Subject: New robot arm for machine loading

Hello,

We supply robot arms to machine builders, who fit them into their own loading cells. They keep asking for a long, light-duty arm that we can't offer. Please design a floor-mounted six-axis robot arm with 2.5 m reach and 20 kg payload. We expect to sell 1,200 a year.

The load's centre may lie 200 mm ahead of the tool flange and 100 mm off its axis. The flange must also stand 400 N downwards in any position. The first three joints should reach 175°/s, the last three 360, 360 and 500°/s. Cells are tight: the arm must turn 180° either way on its base, reach 1.9 m straight behind without turning, and give the tool a full turn each way. It should return to a taught point within 0.1 mm. Existing platforms allow 520 kg.

Coolant and swarf are everywhere, so IP67, from 5 to 45 °C. If power fails the arm must stay where it is, and someone must be able to free one joint at a time by hand. It must know its position after two years switched off. Our users also need compressed air and twelve signal wires on the upper arm.

It must fit:
- tools to ISO 9409-1-50-7-M6;
- our cabinet, with 400 V drives and a 24 V supply;
- our floor plate, with M16 threads 226 and 262 mm ahead of the turning axis, and 222 and 256 mm out on two rays 120° to either side. The outermost rear holes take 25 mm locating sleeves.

The arm should cost us no more than €15,000 to make, without the cabinet. We have machining, gear cutting, heat treatment, grinding, sheet-metal, welding, painting and assembly shops, and regular suppliers for castings, forgings, plastics, rubber, electronics and drive components.

Regards,
Head of product

**Design reasoning**

## What a stretched arm weighs on its joints

The shoulder axis lies 175 mm ahead of the base axis and 495 mm up. The lower arm is 1,095 mm long. The forearm lies 175 mm above the elbow axis and is 1,230.5 mm long, so the wrist centre is √(175² + 1,230.5²) = 1,243 mm from that axis. Reach is 175 + 1,095 + 1,243 = 2,513 mm in front, and 1,095 + 1,243 − 175 = 2,163 mm behind.

My mass budget is 110 kg for the base, 135 for the turning frame, 75 for the lower arm, 75 for the elbow with its motors, 25 for the forearm and 15 for the wrist: 435 kg.

The worst static case is the arm level and stretched. About the shoulder, its own weight gives (75 × 0.5 + 75 × 1.1 + 25 × 1.8 + 15 × 2.3) × 9.81 = 1,960 N m. The payload adds 20 × 9.81 × 2.64 = 520 N m; 400 N on the flange adds 400 × 2.42 = 970 N m.

| Axis | Static need, N m | Rated, N m | Motor | Ratio | Motor at top speed |
|---|---|---|---|---|---|
| 1 | none; about 500 kg m² to turn | 1,200, peak 3,000 | 3 kW | 134 | 3,920 rpm |
| 2 | 2,480; 2,930 with 400 N instead of the payload | 3,100 | 6 kW | 141 | 4,110 rpm |
| 3 | 650; 880 with 400 N instead | 1,200 | 3 kW | 136 | 3,970 rpm |
| 4 | 59 | 140 | 1 kW | 52 | 3,100 rpm |
| 5 | 59 | 150 | 1 kW | 65 | 3,870 rpm |
| 6 | 20 | 25, peak 50 | 1 kW | 29 | 2,430 rpm |

Axis 2 sets the largest motor: 26 N m × 141 × 0.85 = 3,100 N m, through a reducer rated at 3,136. The windings are good for 4,500 rpm on 400 V. Three motor sizes serve six axes, which helps the cost.

## Keeping weight and cables off the forearm

| Choice | Taken | Rejected, and why |
|---|---|---|
| Elbow drive | motor and reducer at the elbow | A parallel link from the shoulder swings less than 180° between dead points. Folding to either side of straight takes more; this elbow turns 255°. |
| Motors 5 and 6 | at the elbow, with two concentric shafts | In the wrist, 2 × 3.9 kg sit 1.2 m further out: 92 N m more on axes 2 and 3. Their cables would also twist with axis 4. |
| Cables at axis 1 | up a hollow reducer | A loop round the 240 mm drum must pay out 750 mm in a full turn. |
| Forearm | ductile iron | 400 N at 0.98 m bends it about 0.3 mm; the same section in aluminium bends 0.7 mm. |

The elbow castings are aluminium. Each kilogram there costs 11 N m at the shoulder, and only 170 N m is spare.

The forearm turns in two 75 mm taper roller bearings. With 400 N on the flange the front one carries about 7 kN, reckoned between the bearings' middles, 107 mm apart.

## A stop that allows a full circle

A fixed 34 mm pin and a 19 mm lug at 196 mm radius would take about 15° out of the circle. So the stop pin hangs on a dowel and swings 28.5° from one end of a slot to the other. Peak torque puts 3,000 / 0.196 = 15.3 kN on it. At 85 mm from the slot's mouth this gives 337 MPa in the pin. Plain C45 yields near that, so the pin is of tempered 42CrMo4. A full-speed hit, ½ × 500 × 3.05² = 2.3 kJ, isn't covered yet: the pin's hold against it must still be worked out. Rubber dampers end the travel of axes 2 and 3; whether they can take such a hit is still to be reckoned too.

## Two drives through one wrist

Each shaft ends in a 1:1 spur pair and a 12:1 hypoid set. Axis 5 tilts a drum; axis 6 passes through the drum by a mitre pair. The mitre gears limit axis 6 to 50 N m at peak. Hypoid and mitre sets are bought, lapped as pairs, and shimmed at assembly.

The flanks of the hardened spur gears stay as hobbed. Grinding them would add an operation to every gear, against the cost aim. They are cut 0.05 module thin to leave room for distortion. Each wrist motor slides 0.3 mm either way to set its own mesh, but the output mesh of axis 4 and the spur pairs in the wrist have fixed centres and keep their play.

## Making 1,200 a year

At this volume sand patterns pay for the large, cored shapes. Permanent moulds suit only the small, open ones.

| Pieces | Material | Process | What it asks |
|---|---|---|---|
| Base, frame, lower arm, forearm | ductile iron | sand cast, machined | draft, cores, 3 mm stock |
| Elbow housing, gear case, wrist housing | aluminium A356 | sand cast, machined | the same |
| Wrist cover, motor covers | aluminium A356 | gravity die cast | open shape, 1.5 mm stock |
| Elbow cover | PC-ABS V0 | injection moulded | draft, even wall |
| Most gears and pinions | 16MnCr5 | hobbed, case hardened | run-out for the hob |
| Pinion 1, rear stub, cross shaft, tool flange, tilt housing | 42CrMo4 | turned, milled or hobbed | seats reached in few settings |
| Plates and brackets | steel or aluminium sheet | laser cut | one bend at most |
| Cable clamp | acetal | laser cut, drilled | flat profile |
| Dampers, pads, cable bush | NBR | moulded | draft |
| Stop pin, cable sleeve | tempered 42CrMo4, S355 | turned | round shape |

Motors, reducers, bearings, seals, connectors, fasteners and the sign at the brake buttons are bought.

Aluminium outgrows a steel bearing ring by 0.0007 of its diameter in 70 K. The forearm's 115 mm cups would lose 0.08 mm, so their seats are bored 0.09 mm under size and the casting is warmed to take them.

## Cables, oil and coolant

Seven cables run from the rear plate through a clamp, round a loose loop under reducer 1 and up its sleeve. Two pairs feed motors 1 and 2. Three trunks go on through the lower arm to the elbow, with loose loops at axes 2 and 3. One brings the users' air and signals.

O-rings close the oil rooms. Flat covers sit on 1.5 mm foam, which is squeezed to 1 mm by washers in its holes.

## Building and servicing

Reducer 1 goes into the base, then follow the frame, motor 1, reducer 2, motor 2 and the lower arm. The upper arm is built on a bench and joined through reducer 3. The harness, boards and oil come last. The wrist comes off as a unit on four screws, drilled marks show each zero, and the battery is changed from outside.

## Check against the brief

| Target | Verdict |
|---|---|
| 20 kg at the given offsets | met statically: 2,480 of 3,100 N m on axis 2, 20 of 25 on axis 6 |
| 400 N on the flange | not shown: without the payload, 2,930 of 3,100 N m leaves 5% on a guessed mass, so the links must be weighed first. Both together need 3,450 N m, which is over the rating and so for short times only. The buyer must say if they last longer; axis 2 then needs a larger motor and reducer |
| Reach 2.5 m; 1.9 m behind | met: 2,513 and 2,163 mm |
| Base 180° each way; tool one turn | met: 180° and 400° |
| Joint speeds | met, but axis 2 takes 2,480 N m × 3.05 rad/s = 7.6 kW to lift the stretched arm at full speed. That is over its motor's 6 kW, so for short moves only, and the motor's mean load over a loading cycle must be worked out. Axes 5 and 6 may run at full speed in directions that add: with 57 teeth on 15, motor 6 would need about 6,500 rpm. So gear 6 and its pinion have 51 and 21 teeth: with axis 4 adding too, motor 6 needs (12 × (360 + 500) + 360) / 6 × 51 / 21 = 4,320 rpm. Gear 5 has 86 on 16: axes 4 and 5 together take motor 5 to 4,190 rpm, where 87 on 15 would take it to 4,520, just over its limit |
| Return within 0.1 mm | to be tested from one side. Missed if the load reverses on a wrist axis: on axis 4, 0.125 mm play at 71 mm radius is 6 arcmin, or 0.5 mm at 285 mm; on axis 5 the fixed spur pair gives 0.14 mm there; on axis 6 such a pair and the mitre gears give 0.15 mm at 100 mm. So each point must be taught with the load it is used with, and the controller must always bring the wrist axes to it from the same side, as ISO 9283 tests it. The buyer must say whether cabinet and users can do so; if not, these meshes need split gears without play. A gear case 70 K warmer adds 0.0007 × 81 × 2 × tan 20° = 0.04 mm to axis 4's play. Half of that shows on one side, 0.02 / 71 × 285 = 0.08 mm, which leaves little of the 0.1 mm; this needs a test when warm |
| 520 kg | met by the budget, 435 kg; to be weighed |
| IP67, 5 to 45 °C | to be tested, with the elbow cover soaked in the users' coolants, as some crack PC-ABS |
| Holds without power; joints freed singly | holding to be tested: each motor has a brake, and that of axis 2 must hold 3,450 / 141 = 24.5 N m, with payload and 400 N together. Release by six buttons needs 24 V, which can fail with the cabinet. So each arm is to come with a 24 V, 2 Ah battery pack, kept charged at the cell; it isn't in the parts list yet. Once the cabinet is locked off and discharged, the pack takes its plug's place in the power socket and feeds only the brake board. All six brakes would take 4 A, so it lasts at least 2 / 4 = 0.5 h. A freed shoulder or elbow lets the arm fall, so a sign above the buttons says that the arm is slung first. Freeing singly is missed at axes 4 and 5, which also move the wrist axes after them. The buyer must say whether the wrist may follow; concentric shafts leave no cheap cure |
| Two years' memory | to be tested: 1.2 Ah at an estimated 40 µA is 3.4 years |
| Air and twelve signals | met, at the elbow: a 6 mm air coupling and a 12-pole socket |
| Tool flange, floor plate, 400 and 24 V | met: seven M6 on a 50 mm circle; floor holes at 226, 262, 222 and 256 mm, with two 25 mm sleeves; motors wound for 400 V. The buyer must confirm that the cabinet can spare 4.2 A at 24 V |
| €15,000 | not costed, which must come before release; sand castings, unground flanks and shared motors serve it |

Small shrink voids may remain in dry walls of the lower arm, forearm and motor covers, so first castings should be cut open. The pattern maker must add fillets to their inside corners.

The model below still lacks these fillets, the battery pack, and a wrist whose joints can be freed singly. I hold back its release until the hold of the stop pin and dampers at full speed and the mean load of motor 2 are worked out, the links are weighed, the arm is costed, and the buyer has answered on the wrist, the loads and the cabinet.

design.py (build123d, millimetres) builds the pieces and their assembly, and ends with product, the parts list, where each made piece names the folder of its shop programs. Its other words: bodies: what moves as one, the first standing still; joins: how the copies of a body hold; joints: a tree, each at 0 in the pose drawn; stops: copies that meet at the end of a range; couples: gears, screws, belts and cables; followers: pushed along until they touch; cables: drawn only; order: each copy with the way it comes from, and how far; show: about six seconds of the product at work; stands: false if it is held, hung or bolted down; mounted: what a wall, door or bench holds; yearly: how many are made in a year; spec: the ratings, loads, sizes and flows of such a product; drives: what moves each axis; tools: tool points with their payload. Part 1 of 5:

FILE: design.py
"""Six-axis industrial arm, 2.5 m reach. Each link is drawn in its own frame: x forward, y to the left, z up."""

import math
from functools import cache
from typing import NamedTuple

from build123d import *


X, Y, Z = Vector(1, 0, 0), Vector(0, 1, 0), Vector(0, 0, 1)
CUT = Mode.SUBTRACT
PITCH = {3: 0.5, 4: 0.7, 5: 0.8, 6: 1, 8: 1.25, 10: 1.5, 12: 1.75, 16: 2}  # ISO 261, coarse
CLEARANCE = {3: 3.4, 4: 4.5, 5: 5.5, 6: 6.6, 8: 9, 10: 11, 12: 13.5, 16: 18.5}
HEAD = {3: (5.5, 2.5), 4: (7, 3), 5: (8.5, 4), 6: (10, 5), 8: (13, 6), 10: (16, 8), 12: (18, 10), 16: (24, 14)}  # ISO 4762: across, key
STOCK = 3  # on the faces of a sand casting that are machined
LEAD, SMALL_LEAD = 0.5, 0.4  # lead-in of seats and shaft ends; on a narrow step
SLIP, PRESS, GLUE = 0.02, 0.04, 0.1  # off the shaft of a keyed seat, on the shaft of a pressed one, off the shaft of a glued one
TIGHT = 0.02  # off the bore of a bearing's seat (N7); half of it is on its shaft (k5), or off it where a nut moves the ring (g5)
WARM = 0.0007  # of its diameter: what an aluminium seat outgrows a steel ring by in 70 K
BACKLASH = 0.05  # off each tooth, in modules: room for the quench, since the flanks are not ground after it. Bores and journals are ground true to the teeth
FINE_BACKLASH = 0.02  # off teeth that are bought ground, or hobbed last in tempered steel
SHIM, END_PLAY = 0.5, 0.5  # DIN 988 shims, chosen at assembly for preload and mesh; the float of a shaft's free end
FACE_GROOVE, CORD = (4, 2.381, 1.6), 2  # an O-ring's groove in a face: off the opening, width, depth
FOAM, STOP_WASHER, STOP_WASHER_D = 1.5, 1, 9  # a foam gasket is squeezed down to the washers in its holes
RUBBER, RUBBER_SQUEEZED = 1, 0.8  # a rubber gasket
LIMITERS = {6: (8.5, 6, 12)}  # sleeves that carry a screw's force through rubber or plastic: outside, length, flange
LIMITER_FLANGE = 1
MARK = (5, 2)  # diameter and depth of the marks that stand side by side when an axis is at zero
BUNDLE, CLIP_HEIGHT, CLIP_REACH, CLIP_LEGS = 28, 16.8, 23, 2  # the trunk cables, and their clip to DIN 3016: its eye over the face and from the screw


class Holes(NamedTuple):
    """Holes from points on a face that looks along out. kind: tap (depth is the thread's), drill, ream, dowel (reamed to the bottom) or blind."""
    points: list
    out: Vector
    d: float
    depth: float
    kind: str = "tap"
    pitch: float = 0
    passage: float = 0  # drilled so deep under a plug's thread


class Round(NamedTuple):
    """A machined seat or spot face: its floor lies at `at`, and it is open for `height` along out. cored: the hole that is there before. angle: of the lead-in, to the axis."""
    at: tuple
    out: Vector
    d: float
    height: float
    cored: float = 0
    lead: float = 0
    angle: float = 45


class Gear(NamedTuple):
    module: float
    teeth: int
    shift: float = 0
    backlash: float = BACKLASH

    @property
    def radius(self):
        return self.module * self.teeth / 2

    @property
    def tip(self):
        return self.module * (self.teeth + 2 + 2 * self.shift)


class Turned(NamedTuple):
    """Steps (diameter, z of the step's end) from z = 0, outside and inside. cones: the outer steps that taper from the diameter before."""
    outer: list
    bore: list = []
    cones: tuple = ()


class Key(NamedTuple):
    """DIN 6885 A: width, height, length, depth in the shaft; the shaft, and the key's middle along it."""
    width: float
    height: float
    length: float
    sunk: float
    shaft: float
    z: float


class Gasket(NamedTuple):
    """Edge and window are corners or a diameter."""
    edge: list | float
    window: list | float
    hole: float
    holes: list
    thickness: float


class Damper(NamedTuple):
    """A wedge with a roof-shaped nose, from the middle of its back: half widths at back and shoulders, lengths to shoulders and tip, height, and how far the nose leans back."""
    back: float
    wide: float
    shoulder: float
    tip: float
    height: float
    lean: float

    def corners(self, lean=0):
        flare, roof = (self.wide - self.back) / self.shoulder, self.wide / (self.tip - self.shoulder)
        slide = lean * roof / (roof + flare)
        return mirrored([(self.tip - lean, 0, 8), (self.shoulder - slide, self.wide - flare * slide, 6), (0, self.back, 5)])

    def place(self, axis, radius, angle):
        """Where it lies when the inner flank of its nose points at the axis. Its tip is at radius and angle, from upright, and it looks away from the arm's middle."""
        side, roof = math.copysign(1, math.sin(math.radians(2 * angle))), math.degrees(math.atan2(self.tip - self.shoulder, self.wide))
        return on(axis, Y) * Rot(0, 0, angle - 90) * Pos(radius, 0) * Rot(0, 0, side * (90 - roof)) * Pos(-self.tip, 0)


class Motor(NamedTuple):
    flange: float
    body: float
    foot: float
    length: float
    cap: float
    spigot: float
    circle: float
    screw: int
    shaft: float
    stub: float
    socket: tuple


def polar(r, angle):
    return r * math.cos(math.radians(angle)), r * math.sin(math.radians(angle))


def on(at, out, spin=0):
    """The frame at a point whose z looks along out; its x is the link's x, or y where out is along x."""
    out = Vector(out).normalized()
    across = X if abs(out.X) < 1e-6 else Y if abs(out.X) > 1 - 1e-6 else Z.cross(out) if abs(out.Z) < 1e-6 else Y
    return Plane(origin=at, x_dir=across, z_dir=out).location * Rot(0, 0, spin)


def spots(place, points):
    return [(place * Pos(*p)).position for p in points]


def circle(at, out, r, count, first=0):
    return spots(on(at, out), [polar(r, first + 360 * k / count) for k in range(count)])


def mirrored(half):
    """A symmetric outline from its corners on the side of positive y, front to back."""
    return [*half, *((x, -y, r) for x, y, r in half[::-1] if y)]


def mirrored_across(half):
    """A symmetric outline from its corners on the side of positive x, bottom to top."""
    return [*half, *((-x, y, r) for x, y, r in half[::-1] if x)]


def oblong(w, h, r=0, x=0, y=0):
    return [(x + a * w / 2, y + b * h / 2, r) for a, b in ((1, -1), (1, 1), (-1, 1), (-1, -1))]


def shifted(corners, inset):
    """The corners of an outline that lies further in by inset."""
    way = math.copysign(1, sum(a[0] * b[1] - b[0] * a[1] for a, b in zip(corners, [*corners[1:], corners[0]])))
    out = []
    for before, here, after in zip([corners[-1], *corners], corners, [*corners[1:], corners[0]]):
        p = Vector(*here[:2])
        u, v = (p - Vector(*before[:2])).normalized(), (Vector(*after[:2]) - p).normalized()
        p += Z.cross(u + v) * (way * inset / (1 + u.dot(v)))
        r = here[2] if len(here) > 2 else 0
        out.append((p.X, p.Y, r and max(r - inset * math.copysign(1, way * u.cross(v).Z), 1)))
    return out


def mark(at, out):
    return Holes([Vector(at)], Vector(out), *MARK, "blind")


def sealing(seat, cord):
    """The seat with a lead-in of 30 degrees that opens wider than its O-ring."""
    return seat._replace(lead=0.4 * cord, angle=30)


def in_aluminium(ring):
    """The seat of a steel ring, which is still tight when the casting is warm. The casting is heated to 100 C to take the ring."""
    return round(ring - TIGHT / 2 - WARM * ring, 2)


def meshing(driver, spin, toward, driven):
    """The turn of a gear that lies in the direction `toward` from its mate and meshes with it."""
    return toward + 180 - 180 / driven.teeth + (toward - spin) * driver.teeth / driven.teeth


# Axes: distances, pose and range
SHOULDER_X, SHOULDER_Z, LOWER_ARM, ELBOW_RISE, FOREARM, FLANGE_X = 175, 495, 1095, 175, 1230.5, 85
POSE = {1: 0, 2: -31, 3: 26.7, 4: 0, 5: 5, 6: 0}
RANGE = {1: (-180, 180), 2: (-90, 150), 3: (-180, 75), 4: (-400, 400), 5: (-125, 120), 6: (-400, 400)}
ANCHOR_DEPTH = 37  # the longest floor screws stand out so far under the base
BASE = Pos(0, 0, ANCHOR_DEPTH) * Rot(0, 0, -90)
FRAME = BASE * Rot(0, 0, POSE[1])
ARM = FRAME * Pos(SHOULDER_X, 0, SHOULDER_Z) * Rot(0, POSE[2], 0)
ELBOW = ARM * Pos(0, 0, LOWER_ARM) * Rot(0, POSE[3], 0) * Pos(0, 0, ELBOW_RISE)
FORE = ELBOW * Rot(POSE[4], 0, 0)
WRIST = FORE * Pos(FOREARM, 0, 0)
TILT = WRIST * Rot(0, POSE[5], 0)
TOOL = TILT * Rot(POSE[6], 0, 0)

LARGE = Motor(180, 170, 16, 218, 30, 114.3, 200, 12, 42, 20, (24, 40))
MEDIUM = Motor(130, 130, 12, 190, 28, 110, 145, 8, 28, 12, (16, 30))
SMALL = Motor(80, 80, 8, 150, 24, 70, 90, 6, 25, 10, (16, 20))
SPIGOT_HEIGHT, TERMINAL_BLOCK, ANVIL_PORT = 5, 62, 13  # through the port in the resolver's cap an anvil bears on the rotor while its gear is pressed in
SOCKETS, SOCKET_DEPTH = {MEDIUM: (22, 16, 20), SMALL: (14, 16, 0)}, 5  # for power and resolver, in the cap: thread, x each way, y
ANGLED_PLUG, STRAIGHT_PLUG = (40, 42), 30  # height and reach of motor 3's plugs, which point to the rear, where the cover is roomy; length of the wrist motors'
COVER_SCREWS = {LARGE: [(x, y) for x in (-77, 77) for y in (-43, 43)], MEDIUM: [(x, y) for x in (-58, 58) for y in (-28, 28)]}
COVER_DEPTH, COVER_WALL, COVER_EAR, DIE_STOCK = {LARGE: 43, MEDIUM: 91}, 4, 8, 1.5
CLOSING_SHEET = 1.9  # a plate between two gaskets shuts the motor's corner channels off from its cover
COVER_PIPS = {LARGE: [(-75, 0), (75, 0)], MEDIUM: []}
COVER_GLANDS = {LARGE: [(20, Vector(-86, 18, 21), -X), (16, Vector(-86, -18, 21), -X)], MEDIUM: [(16, Vector(12, -68, 57), -Y), (16, Vector(-20, -68, 57), -Y)]}

# Gears
PINION_1, CENTRE_1, CYCLOID_1 = Gear(2, 36, 0, FINE_BACKLASH), Gear(2, 78, 0, FINE_BACKLASH), 62  # the fastest mesh: its pinion is lightly loaded, and is not quenched
CYCLOID_2 = 141
PINION_3, CENTRE_3, CYCLOID_3 = Gear(1.5, 18), Gear(1.5, 102, 0, FINE_BACKLASH), 24
WRIST_PINION, COUNTER_WHEEL = {n: Gear(1, teeth, 0.25) for n, teeth in ((4, 15), (5, 16), (6, 21))}, Gear(1, 102, -0.25)
COUNTER_PINION, GEAR_4 = Gear(1.25, 15, 0.25), Gear(1.25, 114, -0.25)
GEAR_5, GEAR_6 = Gear(1, 86, -0.25), Gear(1, 51, -0.25)  # they keep motors 5 and 6 under 4,500 rpm when the speeds of axes 4 to 6 add
WRIST_GEAR, MITRE, HYPOID = Gear(1.25, 33), Gear(2.5, 16, 0, 0.004), 12

# Base
BASE_PARTING, RIB_PITCH, RIB_ROOT, RIB_TOP, COLLAR_TOP = 12, 23, 112, 137, 152
BASE_SHELL = [(0, 3), (216, 3), (221, BASE_PARTING), (219, 88, 6), (190, 121, 6), (150, 128, 60), (123, 141, 6), (122, COLLAR_TOP, 2), (0, COLLAR_TOP)]
BASE_ROOM = [(0, -10), (183, -10), (183, 25, 3), (208, 26, 5), (207, 78, 8), (180, 92, 5), (177, 87), (147, 87), (147, 112, 6), (116, 127, 4), (116, 160), (0, 160)]
RIB_FOOT, RIB_CREST = mirrored([(193, 28, 9), (108, 19, 3)]), mirrored([(185, 7, 2), (114, 5, 2)])  # the ribs have sloping flanks, and flare as they fall from the collar
RIB_LINE = [(100, COLLAR_TOP - 2), (123, COLLAR_TOP - 2), (158, RIB_TOP, 70), (200, RIB_TOP), (200, 160), (100, 160)]
RIB_ANGLES, STOP_CIRCLE = [side * (90 + k * RIB_PITCH) for side in (1, -1) for k in range(-3, 4)], 179
FRONT_FOOT = dict(sole=mirrored([(282, 52, 8), (150, 88, 8)]), cheeks=mirrored([(276, 52, 8), (152, 85, 8)]), crown=mirrored([(192, 64, 8), (152, 72, 8)]), notch=42, height=25, screws=(226, 262))
REAR_FOOT = dict(sole=mirrored([(280, 38, 18), (150, 66, 8)]), cheeks=mirrored([(250, 42, 8), (152, 63, 8)]), crown=mirrored([(194, 44, 8), (152, 50, 8)]), notch=29, height=40, screws=(222, 256))
FEET, FOOT_CROWN, NOTCH_BACK = {0: FRONT_FOOT, 120: REAR_FOOT, 240: REAR_FOOT}, 128, 203
FLOOR_SPOTS = [Vector(*polar(r, a), f["height"]) for a, f in FEET.items() for r in f["screws"]]
FLOOR_WASHER, TOE_NOTCH = (17, 30, 3), oblong(24, 24, 8, 286)  # ISO 7089
BOX_BACK, BOX_TOP, BOX_STEP, BOX_BELLY, BOX_WALL = -397, 182, -342, 35, 9
BOX_SLOPE, BOX_SLOPE_Z = 37, 92  # the box's front leans forward by so much, down to this height
BOX_PLAN, BOX_FOOT = (mirrored([(ahead - 234, 122, 10), (ahead - 250, 138, 10), (BOX_BACK - STOCK, 138, 4)]) for ahead in (0, BOX_SLOPE))
BOX_NECK = mirrored([(-150, 128, 10), (-260, 128, 10)])
BOX_WINDOW, BOX_MIDDLE = mirrored([(112, 51, 10), (-112, 51, 10)]), 109
REDUCER_1_Z, REDUCER_1_FLANGE, REDUCER_1_TOP, REDUCER_1_FOOT = 90, 28, 156, 38
BELLY_Z, BELLY_D, BELLY_SHEET = 11, 418, 1.9
PLUG_BEARING = 90 + RIB_PITCH / 2
MARK_1 = Vector(*polar(1, -PLUG_BEARING))  # the way that the marks of axis 1 look, between two ribs
BASE_PLUG, BASE_PAD = Vector(*polar(186, PLUG_BEARING), 126), Vector(-312, 40, BOX_TOP)
STOP_LUG = oblong(60, 19, 4, -212, 30.5)  # the stop pin meets it from either side, 1 degree past the range of axis 1
DRAIN_PORT, DRAIN_THREAD, NIPPLE_Z, HOSE = Vector(*polar(135, PLUG_BEARING), 42), (10, 1, 8), 88, 8  # a hose leads from the bottom of reducer 1 to the base's plug, where the oil is drawn off
GUIDE_SLEEVE = (25, 12)  # two of them locate the base on its foundation: diameter, and depth in each
CLAMP_X, CLAMP_Z, CLAMP_SHEET, CLAMP_GRIP = -226, 48, 12, 0.6  # two jaws grip the harness where it leaves the box
CLAMP_JAW, CLAMP_MOUNTS, CLAMP_BOLT = (66, 50, 12, 27), [(-36, 20), (36, 20)], 58  # half lengths and heights of ears and back; its screws in the base; those that close it
BASE_SEATS = [Round((0, 0, BELLY_Z), -Z, BELLY_D + 2, BELLY_Z + 1, 360), Round((0, 0, REDUCER_1_Z), -Z, 352, STOCK + 1, 290), sealing(Round((0, 0, REDUCER_1_Z + 12), -Z, 300, 12, 290), 3)]
GUIDE_SEATS = [Round((p.X, p.Y, GUIDE_SLEEVE[1]), -Z, GUIDE_SLEEVE[0] - TIGHT, GUIDE_SLEEVE[1], 0, LEAD) for p in FLOOR_SPOTS[3::2]]
BASE_SPOTS = [*(Round(p, Z, 32, 3) for p in FLOOR_SPOTS), Round(BASE_PLUG, Z, 28, 6)]
FLOOR_HOLES = [Holes([p], Z, CLEARANCE[16], p.Z + 1, "drill") for p in FLOOR_SPOTS]
REDUCER_1_HOLES = Holes(circle((0, 0, REDUCER_1_Z), -Z, 161, 14, 180 / 14), -Z, 12, 20)
STOP_HOLES = Holes([Vector(*polar(STOP_CIRCLE, a), RIB_TOP) for a in RIB_ANGLES], Z, 8, 10)
BELLY_HOLES = Holes(circle((0, 0, BELLY_Z), -Z, 196, 12, 15), -Z, 5, 9)
PLATE_SCREWS = [(y, z) for y in (-122, 0, 122) for z in (-59, 59)]
PLATE = on((BOX_BACK, 0, BOX_MIDDLE), -X, 180)
PLATE_HOLES = Holes(spots(PLATE, PLATE_SCREWS), -X, 5, 9)
BASE_PLUG_HOLE, BASE_PAD_HOLE, BOX_HOLE = Holes([BASE_PLUG], Z, 16, 42, pitch=1.5), Holes([BASE_PAD], Z, 6, 11), Holes([Vector(-284, 88, BOX_TOP)], Z, 4, 3, "blind")
JAW_HOLES = Holes([Vector(CLAMP_X, y, CLAMP_Z + z) for y, z in CLAMP_MOUNTS], -X, 6, 14)
BASE_EARTH_HOLE = Holes([Vector(CLAMP_X, 78, 70)], -X, 5, 11)
BASE_HOLES = [*FLOOR_HOLES, REDUCER_1_HOLES, STOP_HOLES, BELLY_HOLES, PLATE_HOLES, BASE_PLUG_HOLE, BASE_PAD_HOLE, BOX_HOLE, JAW_HOLES, BASE_EARTH_HOLE, mark(MARK_1 * 122.4 + Z * 147, MARK_1)]

# Connector plate and boards, in the plate's frame: x across, y up, z outward
PLATE_SHEET, PLATE_WIDTH, PLATE_LOW, PLATE_HIGH, VISOR = 2.66, 266, -70, 71, 28
POWER_SOCKET, POWER_FLANGE, POWER_CUTOUT, POWER_HEIGHT = (-54, -22), (113, 43), (86, 35), 64  # housing size 16B, high
POWER_SCREWS = [(POWER_SOCKET[0] + x, POWER_SOCKET[1] + y) for x in (-51.5, 51.5) for y in (-16, 16)]
SIGNAL_SOCKET, SUPPLY_SOCKET, SIGNAL_THREAD, SOCKET_TAIL, PANEL_PLAY = (55, -22), (48, 30), 24, 8, 0.3
EARTH_STUD, EARTH_WASHER = (14, -8), 1
BUTTON_PITCH, BUTTON_THREAD, BOARD_THICKNESS = 18, 12, 1.6
BRAKE_BOARD, BRAKE_BOARD_AT, BRAKE_BOARD_GAP = (124, 40), (-44, 27), 18
BRAKE_BOARD_HOLES = [(x, y) for x in (-57, 57) for y in (-15, 15)]
BUTTONS = [((k - 2.5) * BUTTON_PITCH, 6) for k in range(6)]
GUARD, GUARD_HOLE = (BRAKE_BOARD[0], 38.1, 9.525), 16.5  # the buttons lie 4.5 down in its holes, where only a fingertip reaches them
RELEASE_SIGN, RELEASE_SIGN_AT = (104, 16, 0.5), (-61, 57.5)  # over the guard, between two of the plate's screws
MEASURING_BOARD, MEASURING_BOARD_AT, MEASURING_BOARD_GAP = (86, 56), (64, -20), 60
MEASURING_BOARD_HOLES = [(x, y) for x in (-38, 38) for y in (-23, 23)]
MEASURING_PLUGS = {"link": (24, 0), "battery": (0, 22), "resolver 1": (-2, -21), "resolver 2": (-22, -21), "resolvers 3 to 6": (21, -19)}
BRAKE_PLUGS, PLUG_HEIGHT, SOCKET_BACK = {"supply": (32, -11), "brakes": (-30, -11)}, 10, 12
BATTERY_AT, BATTERY_THREAD, BATTERY_LENGTH = (88, 30), 20, 56

# Frame
SHOULDER = Vector(SHOULDER_X, 0, SHOULDER_Z)
RING_Y, REDUCER_2_Y, REDUCER_2_FLANGE, MOTOR_2_Y, DISC_Y = -100, -15, 30, 62, 50
RING = [(0, RING_Y), (181, RING_Y, 2), (192, 0), (191.5, 8, 10), (176, 27, 4), (171, 27, 2), (169, 15, 3), (163, 15, 3), (143, DISC_Y, 10), (0, DISC_Y)]
RING_ROOM = [(0, RING_Y - 5), (170, RING_Y - 5), (167, REDUCER_2_Y - STOCK, 3), (139, REDUCER_2_Y - STOCK), (138, 8, 4), (122, 34, 6), (54, 36, 3), (54, MOTOR_2_Y + 10), (0, MOTOR_2_Y + 10)]
MOTOR_1_BEARING, MOTOR_1_Z, SLEEVE_Z = 165, 300, 274
DRUM = [(0, REDUCER_1_TOP - STOCK), (118.5, REDUCER_1_TOP - STOCK), (119.8, 163, 2), (117.5, 168, 3), (119, 262, 8), (98, 284, 8), (48, 288, 3), (46, 295), (0, 295)]
DRUM_ROOM = [(0, 140), (81, 140), (81, 171), (86, 173), (86, 202, 5), (106, 216, 8), (106, 254, 8), (88, 270, 8), (32, SLEEVE_Z - STOCK, 3), (32, 305), (0, 305)]
MOTOR_1_AT = Vector(*polar(PINION_1.radius + CENTRE_1.radius, MOTOR_1_BEARING), MOTOR_1_Z)
MOTOR_1_BOSS, MOTOR_1_PAD = 138, mirrored([(71, 71, 12), (-71, 71, 12)])
PINION_ROOM = [(0, 228), (44, 228, 6), (46, 280, 3), (52, 286), (52, 310), (0, 310)]
NECK = [(45, 255, 20), (100, 200, 12), (232, 254, 14), (338, 400, 20), (150, 470, 20), (32, 385, 20), (62, 305, 25)]
NECK_FACE = [(58, 262, 14), (104, 210, 8), (198, 251, 20), (270, 385, 14), (150, 440, 14), (66, 385, 14), (82, 310, 25)]  # the neck is rounded over from its middle to this face, which backs the stop pin's slot
NECK_Y, NECK_LEVELS = 42, [(62, 9), (53, 2), (0, 0)]
NECK_LEDGE = [(0, 6), (174, 6), (177, 22, 10), (186, NECK_Y + 2), (0, NECK_Y + 2)]
NECK_POCKET, NECK_WALL = [(80, 214, 6), (162, 246, 8), (162, 276, 10), (144, 304, 10), (112, 312, 30), (80, 328, 6)], 18
STOP_POCKET = [(24, 304, 8), (90, 298, 6), (90, 322, 6), (28, 366, 8), (-6, 343, 8)]
SHOULDER_STOP = [(176, 322, 2), (176, 238, 4), (96, 206, 20), (20, 272, 20), (-33, 345.5, 5), (34, 393.5, 2), (100, 340, 20)]  # the dampers of axis 2 meet its ends 2 degrees past the range
LUG = [(0, 150, 5), (0, 193, 5), (-170, 181, 20), (-174, 100, 10), (-130, 90, 5)]
LUG_EYE = [(-126, 168, 7), (-156, 166, 7), (-158, 124, 7), (-134, 140, 7)]
CREST = [(-70, 150, 0), (90, 140, 0), (100, 156, 0), (62, 182, 30), (47, 205, 14), (-14, 209, 14), (-30, 189, 30), (-72, 171, 0)]
CREST_LEVELS = [(-62, 30), (-52, 10), (-47, 4), (-40, 2), (0, 0), (5, 1.5), (10, 6), (25, 31)]  # y, and how far its outline sinks there
RIM_NOTCHES = [(-9, 4), (79, 13)]  # angle, and the floor's y
PIN_AT, PIN_D, PIN_LENGTH = Vector(196, 0, 250), 34, 100
PIN_PIVOT, PIVOT_DOWEL, PIN_SWING = Vector(0, 3, 48), (12, 100), 28.5  # the pin hangs off centre on a dowel, lies on one end of its slot and is swung to the other, so that axis 1 can pass 180 degrees both ways
PIN_SLOT, PIN_SLOT_DEPTH = oblong(PIN_D + 0.6, 63.2, 16, 0, 14.55), 68
PIN_SEAT, PIN_SEAT_DEPTH = shifted(PIN_SLOT, -4), 22  # the milled mouth of the slot
DRUM_PAD = on((*polar(120, 74), 224), (*polar(1, 74), 0))
GUIDE, GUIDE_SHEET, GUIDE_SCREWS = on((-100, MOTOR_1_AT.Y + MOTOR_1_BOSS / 2, 285), Y, 180), 2.66, [(0, 0), (24, 0)]
GUIDE_PLATE = [(-9, -12, 4), (46, -12, 10), (68, -70, 5), (87, -74, 6), (93, -52, 8), (28, 12, 10), (-9, 12, 4)]
NECK_FRONT, NECK_DRAFT = Vector(NECK[3][0] - NECK[2][0], 0, NECK[3][1] - NECK[2][1]).normalized(), NECK_LEVELS[1][1] / NECK_LEVELS[1][0]
BUFFER_Y, BUFFER_RISE, BUFFER = -18, 44, mirrored([(10, 28, 5), (-10, 28, 5)])
FRAME_PAD = Plane(Vector(NECK[2][0], BUFFER_Y, NECK[2][1]) + NECK_FRONT * BUFFER_RISE + Y.cross(NECK_FRONT) * BUFFER_Y * NECK_DRAFT, NECK_FRONT, Y.cross(NECK_FRONT) - Y * NECK_DRAFT).location * Rot(0, 0, 90)
SHOULDER_PLUGS = Holes([SHOULDER + Vector(0, DISC_Y - 1, z) for z in (-119, 119)], Y, 20, 28, pitch=1.5)
DRUM_PLUGS = [Holes([Vector(-66, 116, 240)], Y, 20, 40, pitch=1.5), Holes([Vector(-10, 123, 191)], Y, 12, 46, pitch=1.5)]
LEVEL_PLUG = Holes([Vector(-45, -122, 261)], -Y, 20, 44, pitch=1.5)  # axis 1 is filled to this hole, which is halfway up the teeth of its first gears
REDUCER_2_HOLES = Holes(circle(SHOULDER + Y * REDUCER_2_Y, -Y, 152.5, 16, 11.25), -Y, 12, 18)
MOTOR_2_HOLES = Holes(circle(SHOULDER + Y * MOTOR_2_Y, Y, LARGE.circle / 2, 4, 45), Y, 12, 17)
MOTOR_1_HOLES = Holes(circle(MOTOR_1_AT, Z, MEDIUM.circle / 2, 4, 45), Z, 8, 15)
CARRIER_1_HOLES = Holes(circle((0, 0, REDUCER_1_TOP), -Z, 98, 12, 20), -Z, 12, 21)
PIVOT_HOLE = Holes([PIN_AT + PIN_PIVOT + X * 80], X, PIVOT_DOWEL[0] - 1.5 * TIGHT, 118, "dowel")
FRAME_PAD_HOLE, GUIDE_HOLES = Holes([FRAME_PAD.position], Plane(FRAME_PAD).z_dir, 6, 11), Holes(spots(GUIDE, GUIDE_SCREWS), Y, 6, 12)
MARK_2 = Vector(math.sqrt(0.75), 0, -0.5)  # the way that the marks of axis 2 look
LUG_HOLE = Holes([SHOULDER + Vector(-160, 34, 108)], Y, 8, 46)
FRAME_CLIP_HOLE = Holes([Vector(-135, MOTOR_1_AT.Y - MOTOR_1_BOSS / 2, 284)], -Y, 6, 12)
FRAME_HOLES = [SHOULDER_PLUGS, *DRUM_PLUGS, LEVEL_PLUG, REDUCER_2_HOLES, MOTOR_2_HOLES, MOTOR_1_HOLES, CARRIER_1_HOLES, PIVOT_HOLE, FRAME_PAD_HOLE, GUIDE_HOLES, LUG_HOLE, FRAME_CLIP_HOLE,
               mark(MARK_1 * 119.7 + Z * 162, MARK_1), mark(SHOULDER + MARK_2 * 182 - Y * 93, MARK_2)]
FRAME_SEATS = [
    Round(SHOULDER + Y * REDUCER_2_Y, -Y, 328, STOCK + 1, 274), sealing(Round(SHOULDER + Y * (REDUCER_2_Y + 15), -Y, 284, 15, 274), 3),
    Round(SHOULDER + Y * MOTOR_2_Y, Y, 256, STOCK + 1, 104), Round(SHOULDER + Y * (MOTOR_2_Y - 8), Y, LARGE.spigot, 8, 104, LEAD),
    *(Round(p, Y, 30, 2) for p in SHOULDER_PLUGS.points), *(Round(h.points[0], h.out, h.d + 15, 3) for h in (*DRUM_PLUGS, LEVEL_PLUG)),
    Round((0, 0, REDUCER_1_TOP), -Z, 250, STOCK + 1, 158), sealing(Round((0, 0, REDUCER_1_TOP + 18), -Z, 168, 18, 158), 3),
    Round(MOTOR_1_AT - Z * 8, Z, MEDIUM.spigot, 8, 100, LEAD),
    Round((0, 0, SLEEVE_Z), -Z, 90, STOCK + 2, 60), Round((0, 0, SLEEVE_Z + 23), -Z, 70, 23, 60, LEAD)]
SLEEVE = Turned([(66, 1), (69.6, 6), (69.6, 226), (80, 232), (70 - GLUE, 254)], [(62, 254)], cones=(1,))  # its nose opens the O-ring
SLEEVE_TOP, SLEEVE_SEAL_Z = SLEEVE_Z + SLEEVE.outer[-1][1] - SLEEVE.outer[-2][1], 52
HARNESS = {"power trunk": 14, "motor 1": 10, "motor 2": 14, "resolver 2": 7, "resolver 1": 7, "signal trunk": 12, "supply trunk": 11}  # diameters, in their order round the sleeve
HARNESS_ANGLES = {name: 180 - 360 * (k + 0.5) / len(HARNESS) for k, name in enumerate(HARNESS)}
HARNESS_CIRCLE, BUSH_FLANGE, BUSH_LENGTH, BUSH_GRIP, BUSH_SLIT = 20, 3, 14, 0.8, 0.6
BIGHTS = {"power trunk": (11, 140, 104), "motor 1": (25, 155, 70), "motor 2": (39, 170, 36), "supply trunk": (-4, 110, 118), "signal trunk": (-18, 132, 78), "resolver 1": (-30, 148, 42), "resolver 2": (-40, 162, 4)}  # lane, radius, end angle
STOP_PIN = Turned([(PIN_D, PIN_LENGTH + PIN_PIVOT.Z), (20, PIN_LENGTH + PIN_PIVOT.Z + 15)], cones=(1,))  # tempered, it bears the drive's peak torque; its hold against a full-speed hit is still to be worked out
PIN_EYE = Holes([PIN_PIVOT + Vector(PIN_D / 2, 0, PIN_LENGTH)], X, PIVOT_DOWEL[0] + 0.2, PIN_D + 1, "drill")
CENTRE_1_Z = 242
PINION_1_BLANK = Turned([(MEDIUM.socket[0] + 1.5 * TIGHT, 28), (28, 52), (PINION_1.tip, 76)])

# Lower arm. Rows: z, half width, the near face's half width and y, the near and far crease's y, the far face's half width and y
ARM_PARTING, ARM_WALL, HUB_2_Y, HUB_3_Y = -152, 8, -103, -124
ARM_ROWS = [(40, 168, 110, -66, -108, -165, 120, -180), (150, 148, 98, -68, -108, -166, 104, -196), (270, 129, 86, -72, -107, -171, 88, -203), (400, 120, 82, -85, -112, -179, 80, -208),
            (540, 113, 76, -98, -121, -186, 74, -212), (700, 104, 72, -108, -128, -193, 68, -214), (860, 103, 72, -112, -130, -195, 66, -214), (980, 99, 70, -116, -131, -190, 66, -208), (1095, 95, 68, -118, -132, -184, 66, -200)]
ARM_HOLLOW, HUB_WALLS = (105, 1035), (168, 102)  # the room runs on round both hubs, at these radii
HUB_2 = [(0, HUB_2_Y + STOCK), (177, HUB_2_Y + STOCK), (179, ARM_PARTING), (177, -160, 8), (152, -184, 10), (0, -184)]
HUB_3 = [(0, HUB_3_Y + STOCK), (104, HUB_3_Y + STOCK), (106, ARM_PARTING), (104, -188, 10), (94, -203, 5), (0, -203)]
WEB_2_Y, WEB_3_Y, DISH_2, DISH_3 = -132, -148, (146, 86), (84, 46)
ARM_WINDOW, CABLE_WINDOWS = [(-36, 452, 16), (22, 440, 16), (28, 524, 16), (-30, 534, 16)], (300, 850)
STOP_TURN, STOP_SPREAD = 5, 33  # the bracket of axis 3 is turned to the rear, and its dampers' flanks stand so far to either side
STOP_BRACKET = [(-82, -188, 7), (0, -181, 300), (82, -188, 7), (80, -168, 7), (53, -168, 5), (37, -117, 5), (-37, -117, 5), (-53, -168, 5), (-80, -168, 7)]
STOP_STEP, STOP_SLOT = [(-80, -200, 8), (0, -192, 300), (80, -200, 8), (80, -174, 6), (-80, -174, 6)], oblong(16, 44, 7, 0, -126)
DAMPER_2, DAMPER_3 = Damper(26, 34, 54, 65, 34, 13), Damper(22, 28, 34, 42, 30, 6)
DAMPER_SCREW, DAMPER_GRIP = 9, 22  # a small screw in a notch of its back holds each against the wall that takes the blow
DAMPERS_2 = [DAMPER_2.place((0, HUB_2_Y, 0), 246, angle) for angle in (28.2, -34.3)]
DAMPERS_3 = [DAMPER_3.place((0, HUB_3_Y, LOWER_ARM), 158, 180 + STOP_TURN + side * STOP_SPREAD) for side in (-1, 1)]
ARM_PAD = on((127, -156, 352), X)
PAD, PAD_HEIGHT = mirrored([(29, 29, 6), (-29, 29, 6)]), 12
ARM_SEATS = [Round((0, HUB_2_Y, 0), Y, 380, STOCK + 1, 166), Round((0, HUB_2_Y - 4, 0), Y, 244, 4, 166, LEAD), Round((0, HUB_3_Y, LOWER_ARM), Y, 218, STOCK + 1, 86), Round((0, HUB_3_Y - 4, LOWER_ARM), Y, 170, 4, 86, LEAD),
             Round((0, WEB_2_Y, 0), -Y, 232, STOCK + 1, 160), Round((0, WEB_3_Y, LOWER_ARM), -Y, 158, STOCK + 1, 80)]
CARRIER_2_HOLES = Holes(circle((0, WEB_2_Y, 0), -Y, 100, 12, 15), -Y, CLEARANCE[16], 27, "drill")
CARRIER_3_HOLES = Holes(circle((0, WEB_3_Y, LOWER_ARM), -Y, 67, 10, 0), -Y, CLEARANCE[12], 22, "drill")
DAMPER_HOLES, ARM_PAD_HOLE = Holes([(p * Pos(DAMPER_SCREW, 0)).position for p in DAMPERS_2 + DAMPERS_3], Y, 6, 14), Holes([ARM_PAD.position], X, 6, 11)
ARM_PLUG_HOLE = Holes([Vector(-50, -68, 242)], Y, 12, 14, pitch=1.5)
ARM_CENTRES = Holes([Vector(0, y, z) for y, z in ((WEB_2_Y - STOCK, 0), (WEB_3_Y - STOCK, LOWER_ARM))], -Y, 8.5, 36, "drill")  # the casting is held by these
ARM_CLIP_HOLES = Holes([Vector(CLIP_REACH, -206, 200), Vector(-CLIP_REACH - 8, -213, 955)], -Y, 6, 18)
POCKET_HOLE, OVAL_HOLE = Holes([Vector(126, HUB_2_Y + 3, 163)], Y, 8, 12), Holes([Vector(3, -71.5, 288)], Y, 5, 2, "blind")
ARM_EARTH_HOLE = Holes([Vector(-60, -206, 235)], -Y, 5, 16)
ARM_HOLES = [CARRIER_2_HOLES, CARRIER_3_HOLES, DAMPER_HOLES, ARM_PAD_HOLE, ARM_PLUG_HOLE, ARM_CLIP_HOLES, POCKET_HOLE, OVAL_HOLE, ARM_EARTH_HOLE, mark(MARK_2 * 177.4 - Y * 110, MARK_2), mark((0, -131, LOWER_ARM + 104.6), Z)]

# Elbow: x along the forearm from above axis 3. Sections across x are (y, z, radius), sections across y are (x, z, radius)
AXIS_3 = Vector(0, 0, -ELBOW_RISE)
ELBOW_PARTING, ELBOW_WALL, ELBOW_RIGHT = -25, 8, -92
CASE_X, CASE_SEAT, CASE_SHOULDER, CASE_FRONT, NOSE_ROOT, NOSE_X = 78, 96, 105, 146, 168, 266
CASE_FLOOR, CASE_ROOF, CASE_HUB = 103, 133, 122  # inside: the boss of the countershaft, the roof, and the end of the rear bearing's hub
GEAR_FLOOR, MOTOR_X, SEAT_BOSS, ROD_BOSS_X, COUNTER_BOSS_X = 28, 12, 38, 33, 29
ROD_LEAD = (0.5, 2)  # the ground taper at each end of the rod, which opens the lips of its seals: height, length
ROD_RELIEF = 19  # behind the rod's bearing: it clears the inner ring, and leaves a wall to the screw of motor 6
COUNTER_BALLS, COUNTER_ROLLERS, ROD_BALLS = (12, 28, 8), (15, 35, 11), (12.7, 28.575, 6.35)  # bearings: bore, outside, width
REDUCER_3_Y, PILOT_3, POCKET_3_Y, MOTOR_3_Y = -61, 7, -36, -14
MESH_SET, MOTOR_RING = 0.3, 76  # each wrist motor slides so far each way in its pilot, to set its mesh, on an O-ring in a recess of this diameter
MOTOR_3_AT = AXIS_3 + Vector(-PINION_3.radius - CENTRE_3.radius, MOTOR_3_Y, 0)
CASE_JOINT = [(ELBOW_RIGHT, -62, 10), (-70, -84, 10), (ELBOW_PARTING, -92, 30), (45, -108, 10), (158, -18, 10), (156, 112, 10), (128, 138, 14), (ELBOW_PARTING, 143, 200), (ELBOW_RIGHT, 132, 12)]
CASE_FACE = [(-88, -48, 10), (-62, -74, 10), (ELBOW_PARTING, -86, 30), (30, -90, 10), (124, -16, 10), (123, 84, 10), (101, 105, 14), (ELBOW_PARTING, 109, 200), (-88, 99, 12)]
UPPER_BACK = [(ELBOW_RIGHT, -62, 10), (-70, -84, 10), (ELBOW_PARTING, -98, 30), (45, -108, 10), (176, -15, 10), (176, 120, 10), (140, 141, 20), (ELBOW_PARTING, 148, 200), (ELBOW_RIGHT, 134, 12)]
UPPER_ROWS = [(-300, UPPER_BACK), (0, UPPER_BACK), (60, CASE_JOINT), (CASE_X + STOCK, CASE_JOINT)]
LOWER_ROWS = [(-15, 113, -303), (25, 112, -301), (65, 104, -296), (105, 87, -289), (140, 62, -282), (165, 32, -277), (182, -4, -273)]  # y, front, bottom
LOWER_TOP, LOWER_BACK = -88, -272
REAR_PLAN = [(-250, -37, 5), (42, -37, 10), (42, 110, 30), (22, 166, 10), (-12, 184, 5)]
SEAM = on((-5, 180, 0), (-1, 1, 0))  # the cover's joint face: x runs from its left edge to the right rear, y up
RIM_WIDTH, RIM_DEPTH, HOOD_WALL, HOOD_EAR, HOOD_FOAM = 18, 26, 3.5, 4, 3
HOOD_GAP = LIMITERS[6][1] - HOOD_EAR  # the sleeves stand so far out of the cover, and set the squeeze of its gasket
UPPER_LOBE = [(0, [(1, -95, 8), (300, -95, 10), (385, -52, 12), (385, 136, 14), (290, 150, 60), (35, 144, 20), (1, 122, 12)]),
              (80, [(92, -92, 12), (270, -90, 14), (328, -50, 16), (328, 126, 20), (270, 141, 60), (122, 138, 24), (92, 120, 16)]),
              (150, [(178, -86, 14), (236, -84, 14), (272, -48, 18), (272, 102, 22), (246, 122, 24), (202, 120, 20), (178, 100, 18)]),
              (172, [(210, -68, 8), (232, -68, 8), (250, -42, 10), (250, 66, 12), (238, 82, 8), (220, 82, 8), (210, 66, 10)])]
LOWER_LOBE = [(0, [(0, -274, 12), (284, -280, 16), (326, -246, 16), (326, -62, 16), (150, -14, 40), (0, -22, 10)]),
              (60, [(4, -270, 24), (214, -270, 18), (258, -236, 18), (258, -84, 18), (140, -56, 40), (4, -60, 20)]),
              (110, [(12, -250, 34), (160, -252, 20), (198, -224, 20), (198, -104, 20), (124, -90, 40), (12, -94, 30)]),
              (152, [(30, -226, 24), (122, -228, 18), (150, -206, 18), (150, -126, 18), (108, -116, 30), (30, -118, 22)]),
              (166, [(50, -208, 12), (112, -210, 12), (132, -196, 12), (132, -138, 12), (102, -130, 20), (50, -132, 12)])]
HOOD_SCREWS = [(10, 108, 180), (10, 0, 180), (9, -98, 180), (9, -243, 180), (160, 138, 90), (320, 136, 80), (360, 40, 0), (345, -62, -60), (317, -200, 0), (160, -268, -92)]  # x, y, the way its channel opens
HOOD_HOLES = Holes(spots(SEAM, [p[:2] for p in HOOD_SCREWS]), Plane(SEAM).z_dir, 6, 14)
GEAR_ROOM = [(-77, -33, 40), (-33, -77, 40), (33, -77, 40), (133, 0, 40), (133, 80, 20), (104, 114, 20), (-50, 116, 20), (-77, 88, 20)]
GEAR_HOLLOW = [(-78, -33, 40), (-30, -79, 40), (40, -93, 30), (147, -8, 20), (147, 104, 16), (124, 125, 16), (-46, 129, 20), (-78, 112, 16)]  # behind the flange, the housing's room follows its walls
CASE_HOLLOW = [(-75, -31, 40), (-31, -75, 40), (28, -75, 40), (112, -8, 30), (112, 74, 20), (92, 96, 20), (-50, 98, 20), (-75, 76, 20)]
CASE_POCKETS = {(144, 103): (45, 10), (144, -9): (-45, 10), (72, -70): (-50, 10), (14, -92): (-90, 8), (-79, 117): (135, 9), (-22, 130): (90, 9)}  # screws in V-shaped pockets: the way that each opens, and its radius
CASE_SCREWS, BOSS_SCREW, BOSS_SEAT = [*CASE_POCKETS, (-72, -66)], (66, 127), 111
CASE_DOWELS, CASE_DOWEL = [(145, 50), (-52, 127)], (8, 24)  # they guide the gear case before its shafts' bearings reach their seats
COUNTER_BEARING, MOTOR_4_BEARING, MOTOR_5_BEARING, MOTOR_6_BEARING = 20, 60, 90, -60
COUNTER_AT = polar(GEAR_4.radius + COUNTER_PINION.radius, COUNTER_BEARING)
WRIST_MOTORS = {4: tuple(a + b for a, b in zip(COUNTER_AT, polar(COUNTER_WHEEL.radius + WRIST_PINION[4].radius, MOTOR_4_BEARING))),
                5: polar(GEAR_5.radius + WRIST_PINION[5].radius, MOTOR_5_BEARING), 6: polar(GEAR_6.radius + WRIST_PINION[6].radius, MOTOR_6_BEARING)}
ENTRY = on((107, 80, -202), (*polar(1, 22), 0))
ENTRY_PAD, ENTRY_PLATE, ENTRY_WINDOW = (mirrored([(w, h, r), (-w, h, r)]) for w, h, r in ((66, 38, 6), (56, 31, 7), (42, 19, 8)))
ENTRY_SHEET, ENTRY_SCREWS, ENTRY_SOCKETS = 4.76, [(x, y) for x in (-49, 49) for y in (-24, 24)], [(-23, 0, 32), (7, -7, 16), (29, 6, 20)]
PLUG_ENTRY = 17  # the trunks go into the harness plug so far over the plate
POST_X, POST_LENGTH, POSTS = 122, 45, [(14, -133), (34, -133)]
CASE_HOLES = Holes([Vector(CASE_X, *p) for p in (*CASE_SCREWS, BOSS_SCREW)], X, 8, 19)
CASE_DOWEL_HOLES = Holes([Vector(CASE_X, *p) for p in CASE_DOWELS], X, CASE_DOWEL[0], CASE_DOWEL[1] / 2 + 2, "ream")
WRIST_MOTOR_HOLES = Holes([p for at in WRIST_MOTORS.values() for p in circle((MOTOR_X, *at), -X, SMALL.circle / 2, 4, 45)], -X, 6, 9.5)
MOTOR_3_HOLES = Holes(circle(MOTOR_3_AT, Y, MEDIUM.circle / 2, 4, 45), Y, 8, 15)
REDUCER_3_HOLES = Holes(circle(AXIS_3 + Y * REDUCER_3_Y, -Y, 100, 12, 15), -Y, 8, 19)
ELBOW_PLUGS = [Holes([AXIS_3 + out * 111 - Y * 47], out, 10, 12, pitch=1, passage=34) for out in (X, -Z)]  # oil of axis 3
SIDE_BOSSES = [on((16, 169, z), (*polar(1, 62), 0)) * Pos(0, 0, 5) for z in (22, 104)]
ELBOW_HOLES = [*ELBOW_PLUGS, Holes([place.position for place in SIDE_BOSSES], Plane(SIDE_BOSSES[0]).z_dir, 6, 8), mark((0, ELBOW_RIGHT, -50), -Y)]
ELBOW_PAD, ELBOW_PAD_Z = oblong(76, 44, 6, 44, 34), -304
ELBOW_STOP = [(*polar(r, angle), 5) for r, angle in ((126, 15.5), (160, 15.5), (172, 32), (165, 49.5), (126, 49.5))]  # about axis 3; its dampers meet the flanks 3 degrees past the range
ENTRY_HOLES, POST_HOLES = Holes(spots(ENTRY, ENTRY_SCREWS), Plane(ENTRY).z_dir, 5, 9), Holes([Vector(POST_X, *p) for p in POSTS], X, 6, 12)
COUNTER_X, ROD_X = GEAR_FLOOR - COUNTER_BALLS[2], ROD_BOSS_X - ROD_BALLS[2]
ELBOW_SEATS = [Round((COUNTER_BOSS_X, *COUNTER_AT), X, SEAT_BOSS + 4, STOCK), Round((COUNTER_X - END_PLAY, *COUNTER_AT), X, COUNTER_BALLS[1] + SLIP, COUNTER_BOSS_X - COUNTER_X + END_PLAY, 0, 2 * LEAD),
               Round((COUNTER_X - END_PLAY - 1, *COUNTER_AT), X, 22, 1),
               Round((ROD_BOSS_X, 0, 0), X, SEAT_BOSS + 4, STOCK), Round((ROD_X - END_PLAY, 0, 0), X, ROD_BALLS[1], ROD_BALLS[2] + END_PLAY, 0, LEAD), Round((ROD_X - END_PLAY - 1 - ROD_LEAD[1], 0, 0), X, ROD_RELIEF, 1 + ROD_LEAD[1]),
               *(Round((MOTOR_X + FACE_GROOVE[2], *at), -X, MOTOR_RING, FACE_GROOVE[2], SMALL.spigot) for at in WRIST_MOTORS.values()),
               *(Round((MOTOR_X + SPIGOT_HEIGHT + 0.5, *at), -X, SMALL.spigot + 2 * MESH_SET, SPIGOT_HEIGHT + 0.5 - FACE_GROOVE[2], 0, LEAD) for at in WRIST_MOTORS.values()),
               *(Round((GEAR_FLOOR + 3, *at), -X, SMALL.shaft + 3, 16) for at in WRIST_MOTORS.values()),
               Round(AXIS_3 + Y * REDUCER_3_Y, -Y, 226, STOCK + 1, 156), sealing(Round(AXIS_3 + Y * (REDUCER_3_Y + PILOT_3), -Y, 172, PILOT_3, 156), CORD),
               Round(MOTOR_3_AT - Y * (SPIGOT_HEIGHT + 1), Y, MEDIUM.spigot, SPIGOT_HEIGHT + 1, 0, LEAD), Round(MOTOR_3_AT - Y * 38, Y, 34, 38 - SPIGOT_HEIGHT)]
NOSE_RADIUS, CASE_DRAFT = 86, 1
NOSE = [(0, NOSE_ROOT), (NOSE_RADIUS, NOSE_ROOT), (82.5, NOSE_ROOT + 5, 10), (80.5, 240, 30), (76.5, NOSE_X + STOCK), (0, NOSE_X + STOCK)]
REAR_BEARING_X, FRONT_BEARING_X, FOREARM_BEARING = 145, 227, (75, 115, 25, 19)  # the cups' backs

NOSE_ROOM = [(0, CASE_FLOOR - 1), (54.5, CASE_FLOOR - 1), (54.5, REAR_BEARING_X - STOCK), (51.5, REAR_BEARING_X - STOCK), (51.5, 153, 3), (72, 156, 8), (66, 216, 6), (53, 219, 3), (53, FRONT_BEARING_X + STOCK),
             (54.5, FRONT_BEARING_X + STOCK), (54.5, NOSE_X + 5), (0, NOSE_X + 5)]
FOREARM_SEAL, REAR_CUP_MOUTH = (90, 120, 12), REAR_BEARING_X - FOREARM_BEARING[3] - 1  # each cup passes freely down to its own seat
CASE_SEATS = [Round((REAR_CUP_MOUTH, 0, 0), -X, FOREARM_BEARING[1] + 1, REAR_CUP_MOUTH - CASE_FLOOR + 1, 102), Round((REAR_BEARING_X, 0, 0), -X, in_aluminium(FOREARM_BEARING[1]), REAR_BEARING_X - REAR_CUP_MOUTH, 102, SMALL_LEAD),
              Round((NOSE_X, 0, 0), X, 158, STOCK + 1, 102), Round((NOSE_X - FOREARM_SEAL[2], 0, 0), X, FOREARM_SEAL[1], FOREARM_SEAL[2], 102, LEAD),
              Round((FRONT_BEARING_X, 0, 0), X, in_aluminium(FOREARM_BEARING[1]), NOSE_X - FOREARM_SEAL[2] - FRONT_BEARING_X, 102, LEAD),
              Round((CASE_FLOOR + 1, *COUNTER_AT), -X, COUNTER_ROLLERS[1] + 2, 2), Round((CASE_FLOOR + COUNTER_ROLLERS[2], *COUNTER_AT), -X, in_aluminium(COUNTER_ROLLERS[1]), COUNTER_ROLLERS[2] - 1, 0, LEAD),
              Round((CASE_FLOOR + COUNTER_ROLLERS[2] + 1, *COUNTER_AT), -X, 28, 1)]
CASE_THROUGH = Holes(CASE_HOLES.points, -X, CLEARANCE[8], BOSS_SEAT - CASE_X + 1, "drill")
CASE_TOP = [Vector(CASE_FRONT, *CASE_FACE[6][:2]), Vector(CASE_FRONT, *CASE_FACE[7][:2]), Vector(CASE_SHOULDER, *shifted(CASE_JOINT, CASE_DRAFT)[7][:2])]  # corners of the top facet
NOSE_FLAT = on((200, *polar(78, -82)), (0, *polar(1, -82)))
CASE_PLUGS = [Holes([CASE_TOP[1] + (CASE_TOP[0] - CASE_TOP[1]) * 0.33 + (CASE_TOP[2] - CASE_TOP[1]) * 0.4], (CASE_TOP[0] - CASE_TOP[1]).cross(CASE_TOP[2] - CASE_TOP[1]).normalized(), 10, 12, pitch=1, passage=28),
              Holes([NOSE_FLAT.position], Plane(NOSE_FLAT).z_dir, 10, 14, pitch=1)]  # to fill and to drain the oil of axis 4
CASE_MARK = mark((260, -77.7, 0), -Y)
BRACKET_SHEET, BRACKET_BEND, BRACKET_RADIUS, NECK_HALF = 4.76, 32, 5, 10
BRACKET_LEG = [(44, -NECK_HALF, 4), (44, NECK_HALF, 4), (0, NECK_HALF, 0), (0, -NECK_HALF, 0)]
BRACKET_BLADE = [(0, -NECK_HALF, 0), (0, NECK_HALF, 0), (-14, NECK_HALF, 6), (-36, 32, 8), (-100, 56, 6), (-100, -34, 8), (-14, -NECK_HALF, 6)]
BRACKET_EYES, BRACKET_CLIP_TURN = [(-86, -5), (-84, 10), (-90, 42)], 50

# Wrist drives in the gear case
GEAR_4_X, GEAR_5_X, COUNTER_WHEEL_X, GEAR_6_X, FACE_WIDTH = 81, 66, 50, 34, 12
JOURNAL_X, NUT_X, JOURNAL_THREAD = 80, 92, (65, 2)
GEAR_4_LENGTH, GEAR_5_LENGTH = REAR_BEARING_X - FOREARM_BEARING[2] - GEAR_4_X, JOURNAL_X - SHIM - GEAR_5_X
GEAR_4_BLANK = Turned([(GEAR_4.tip, 20), (88, GEAR_4_LENGTH)], [(92, NUT_X - GEAR_4_X), (70, GEAR_4_LENGTH)])
GEAR_5_BLANK = Turned([(GEAR_5.tip, FACE_WIDTH), (38, GEAR_5_LENGTH)], [(25, GEAR_5_LENGTH)])
GEAR_6_BLANK = Turned([(GEAR_6.tip, FACE_WIDTH), (22, 28 - END_PLAY)], [(12.72, 28 - END_PLAY)])
COUNTER_WHEEL_BLANK = Turned([(COUNTER_WHEEL.tip, FACE_WIDTH), (28, 29)], [(15, 29)])
COUNTER_SHAFT = Turned([(COUNTER_BALLS[0] + TIGHT / 2, COUNTER_BALLS[2]), (15 - SLIP, 59), (COUNTER_PINION.tip, CASE_FLOOR - SHIM - COUNTER_X), (COUNTER_ROLLERS[0] + TIGHT / 2, CASE_FLOOR + COUNTER_ROLLERS[2] - COUNTER_X)])
PINION_X, HOB_RUN_OUT = MOTOR_X + SMALL.stub - SMALL.socket[1], 11  # a pinion's shank stands on the floor of its socket, and tapers under the teeth's roots for the hob
WRIST_PINIONS = {n: Turned([(SMALL.socket[0] + TIGHT, x - 1 - HOB_RUN_OUT - PINION_X), (12, x - 1 - PINION_X), (WRIST_PINION[n].tip, x + FACE_WIDTH + 1 - PINION_X)], cones=(1,)) for n, x in ((4, COUNTER_WHEEL_X), (5, GEAR_5_X), (6, GEAR_6_X))}
PINION_3_BLANK = Turned([(MEDIUM.socket[0] + 1.5 * TIGHT, 28), (22, 39), (PINION_3.tip, 53)])
COUNTER_KEY, GEAR_4_KEY, GEAR_5_KEY = Key(5, 5, 25, 3, 15, 44), Key(12, 8, 25, 5, 70, 107), Key(5, 5, 12, 3, 25, 11)  # the keys clock the gears; retaining compound in each seat takes up the play and carries the torque
COUNTER_GROOVE, STUB_GROOVE = (14.3, 28.9, 30), (23.9, 2.7, 4)  # DIN 471: diameter, from, to
STUB_X, TUBE_X, ROD_D, ROD_PIN = 62, 108, 12.7, 4
NEEDLE, ROD_SEAL, REAR_SEAL = (12.7, 17.46, 15.88), (12.7, 22.22, 6.35), (30, 44, 7)  # the sealed needles and the rear seal keep the gear case's oil out of the forearm
REAR_STUB = Turned([(25 - SLIP, JOURNAL_X - STUB_X), (25 + TIGHT / 2, NUT_X - STUB_X), (REAR_SEAL[0], TUBE_X - STUB_X), (24.6 + PRESS, 71)], [(14, 30), (NEEDLE[1], TUBE_X - STUB_X), (18.5, 71)])
FRONT_STUB = Turned([(24.6 + PRESS, 25), (25 + TIGHT / 2, 37), (30, 54), (WRIST_GEAR.tip, 66), (28, 70 - END_PLAY)], [(14, 30.5), (NEEDLE[1], 62.5), (ROD_SEAL[1], 70 - END_PLAY)])  # both stubs are knurled for the tube

# Forearm, along x from above axis 3
WRIST_BACK = -197
FOREARM_END = FOREARM + WRIST_BACK
TUBE_ROWS, TUBE_WALL = [(335, 49.5, 25), (FOREARM_END - 12, 44, 20)], 7  # x, half across flats, half the width of a flat
COLLAR_X, WRIST_FLANGE = NOSE_X + 2, 16
COLLAR = [(0, JOURNAL_X - STOCK), (40, JOURNAL_X - STOCK), (41, 246, 3), (48, 250), (48, COLLAR_X - STOCK - 3, 2), (75, COLLAR_X - STOCK), (75, 322, 14), (47, 400), (0, 400)]
JOURNAL = [(JOURNAL_THREAD[0], 88), (62, NUT_X + 1), (70 - SLIP, 122), (FOREARM_BEARING[0] - TIGHT / 2, REAR_BEARING_X + 2), (74, FRONT_BEARING_X - 2), (FOREARM_BEARING[0] + TIGHT / 2, FRONT_BEARING_X + FOREARM_BEARING[2]), (90, COLLAR_X)]
SHAFT_BEARING, FRONT_SEAT = (25, 47, 12), 19  # the rear bearing is pressed in and locates the outer shaft, the front one slides in its seat (G7)
SEAL_OVERSIZE = 0.2  # on the rubber rim of the seal that shares the front seat, to ISO 6194
FOREARM_BORE = 41
FOREARM_SEATS = [Round((NUT_X, 0, 0), -X, SHAFT_BEARING[1] - TIGHT, NUT_X - JOURNAL_X, FOREARM_BORE, LEAD), Round((FOREARM_END - FRONT_SEAT - END_PLAY, 0, 0), X, SHAFT_BEARING[1] + SLIP, FRONT_SEAT + END_PLAY, FOREARM_BORE, LEAD),
                 Round((NUT_X + REAR_SEAL[2] + 1, 0, 0), -X, REAR_SEAL[1], REAR_SEAL[2] + 1, FOREARM_BORE, LEAD)]
DRIVE_TUBE_LENGTH = FOREARM_END - FRONT_SEAT - TUBE_X
DRIVE_TUBE = Turned([(28.575, DRIVE_TUBE_LENGTH)], [(24.6, 26), (22.225, DRIVE_TUBE_LENGTH - 26), (24.6, DRIVE_TUBE_LENGTH)])

# Wrist, about its centre
WRIST_R, LID_Y, LID_TOP, LID_BACK, FORK_GAP = 74, 60, 78, -101, 19
FLANGE_D, FLANGE_DISC, FLANGE_ROOM = 63, 10, 3.5  # ISO 9409-1-50-7-M6; its room over the wrist's cast faces, through the range of axis 5
NOSE_R, SCOOP, SCOOP_ANGLE = FLANGE_X - FLANGE_DISC - FLANGE_ROOM, FLANGE_D / 2 + FLANGE_ROOM, -RANGE[5][0]
SCOOP_CORNER = Vector(*polar(NOSE_R, SCOOP_ANGLE)) + Vector(*polar(SCOOP, SCOOP_ANGLE + 90))
SCOOP_LINE = mirrored([(90, 90, 0), (-118, 90, 0), (-118, 70, 0), (-80, 46, 10), (SCOOP_CORNER.X, SCOOP_CORNER.Y, 4), (*polar(NOSE_R, SCOOP_ANGLE), 0), (0, 0, 0)])
WRIST_JOINT = mirrored_across([(46, -62, 8), (66.5, -35, 6), (68.2, -25, 10), (69, 0, 60), (67.5, 22, 30), (63, 53, 12)])
WRIST_BREAST = mirrored_across([(44, -62, 8), (53, -52, 6), (68.4, -18, 10), (69, 0, 60), (68.2, 22, 30), (59, 59, 12)])
WRIST_WAIST = mirrored_across([(43, -61, 8), (51, -52, 6), (61.5, -18, 10), (62.2, 0, 60), (61.5, 22, 30), (58, 59, 12)])
WRIST_ROWS = [(WRIST_BACK - 2, WRIST_JOINT, 0), (-166, WRIST_JOINT, 0), (LID_BACK - 6, WRIST_BREAST, 0), (LID_BACK - 2, WRIST_WAIST, 0), (LID_BACK + 20, WRIST_WAIST, 4)]
CHEEK_STEP, CHEEK_STEP_AT = [(74, FORK_GAP - 1), (74.5, 36, 8), (84, 45), (100, 45), (100, FORK_GAP - 1)], (-8.5, 0, 1.5)  # over the middle, the near cheek's nose is set back
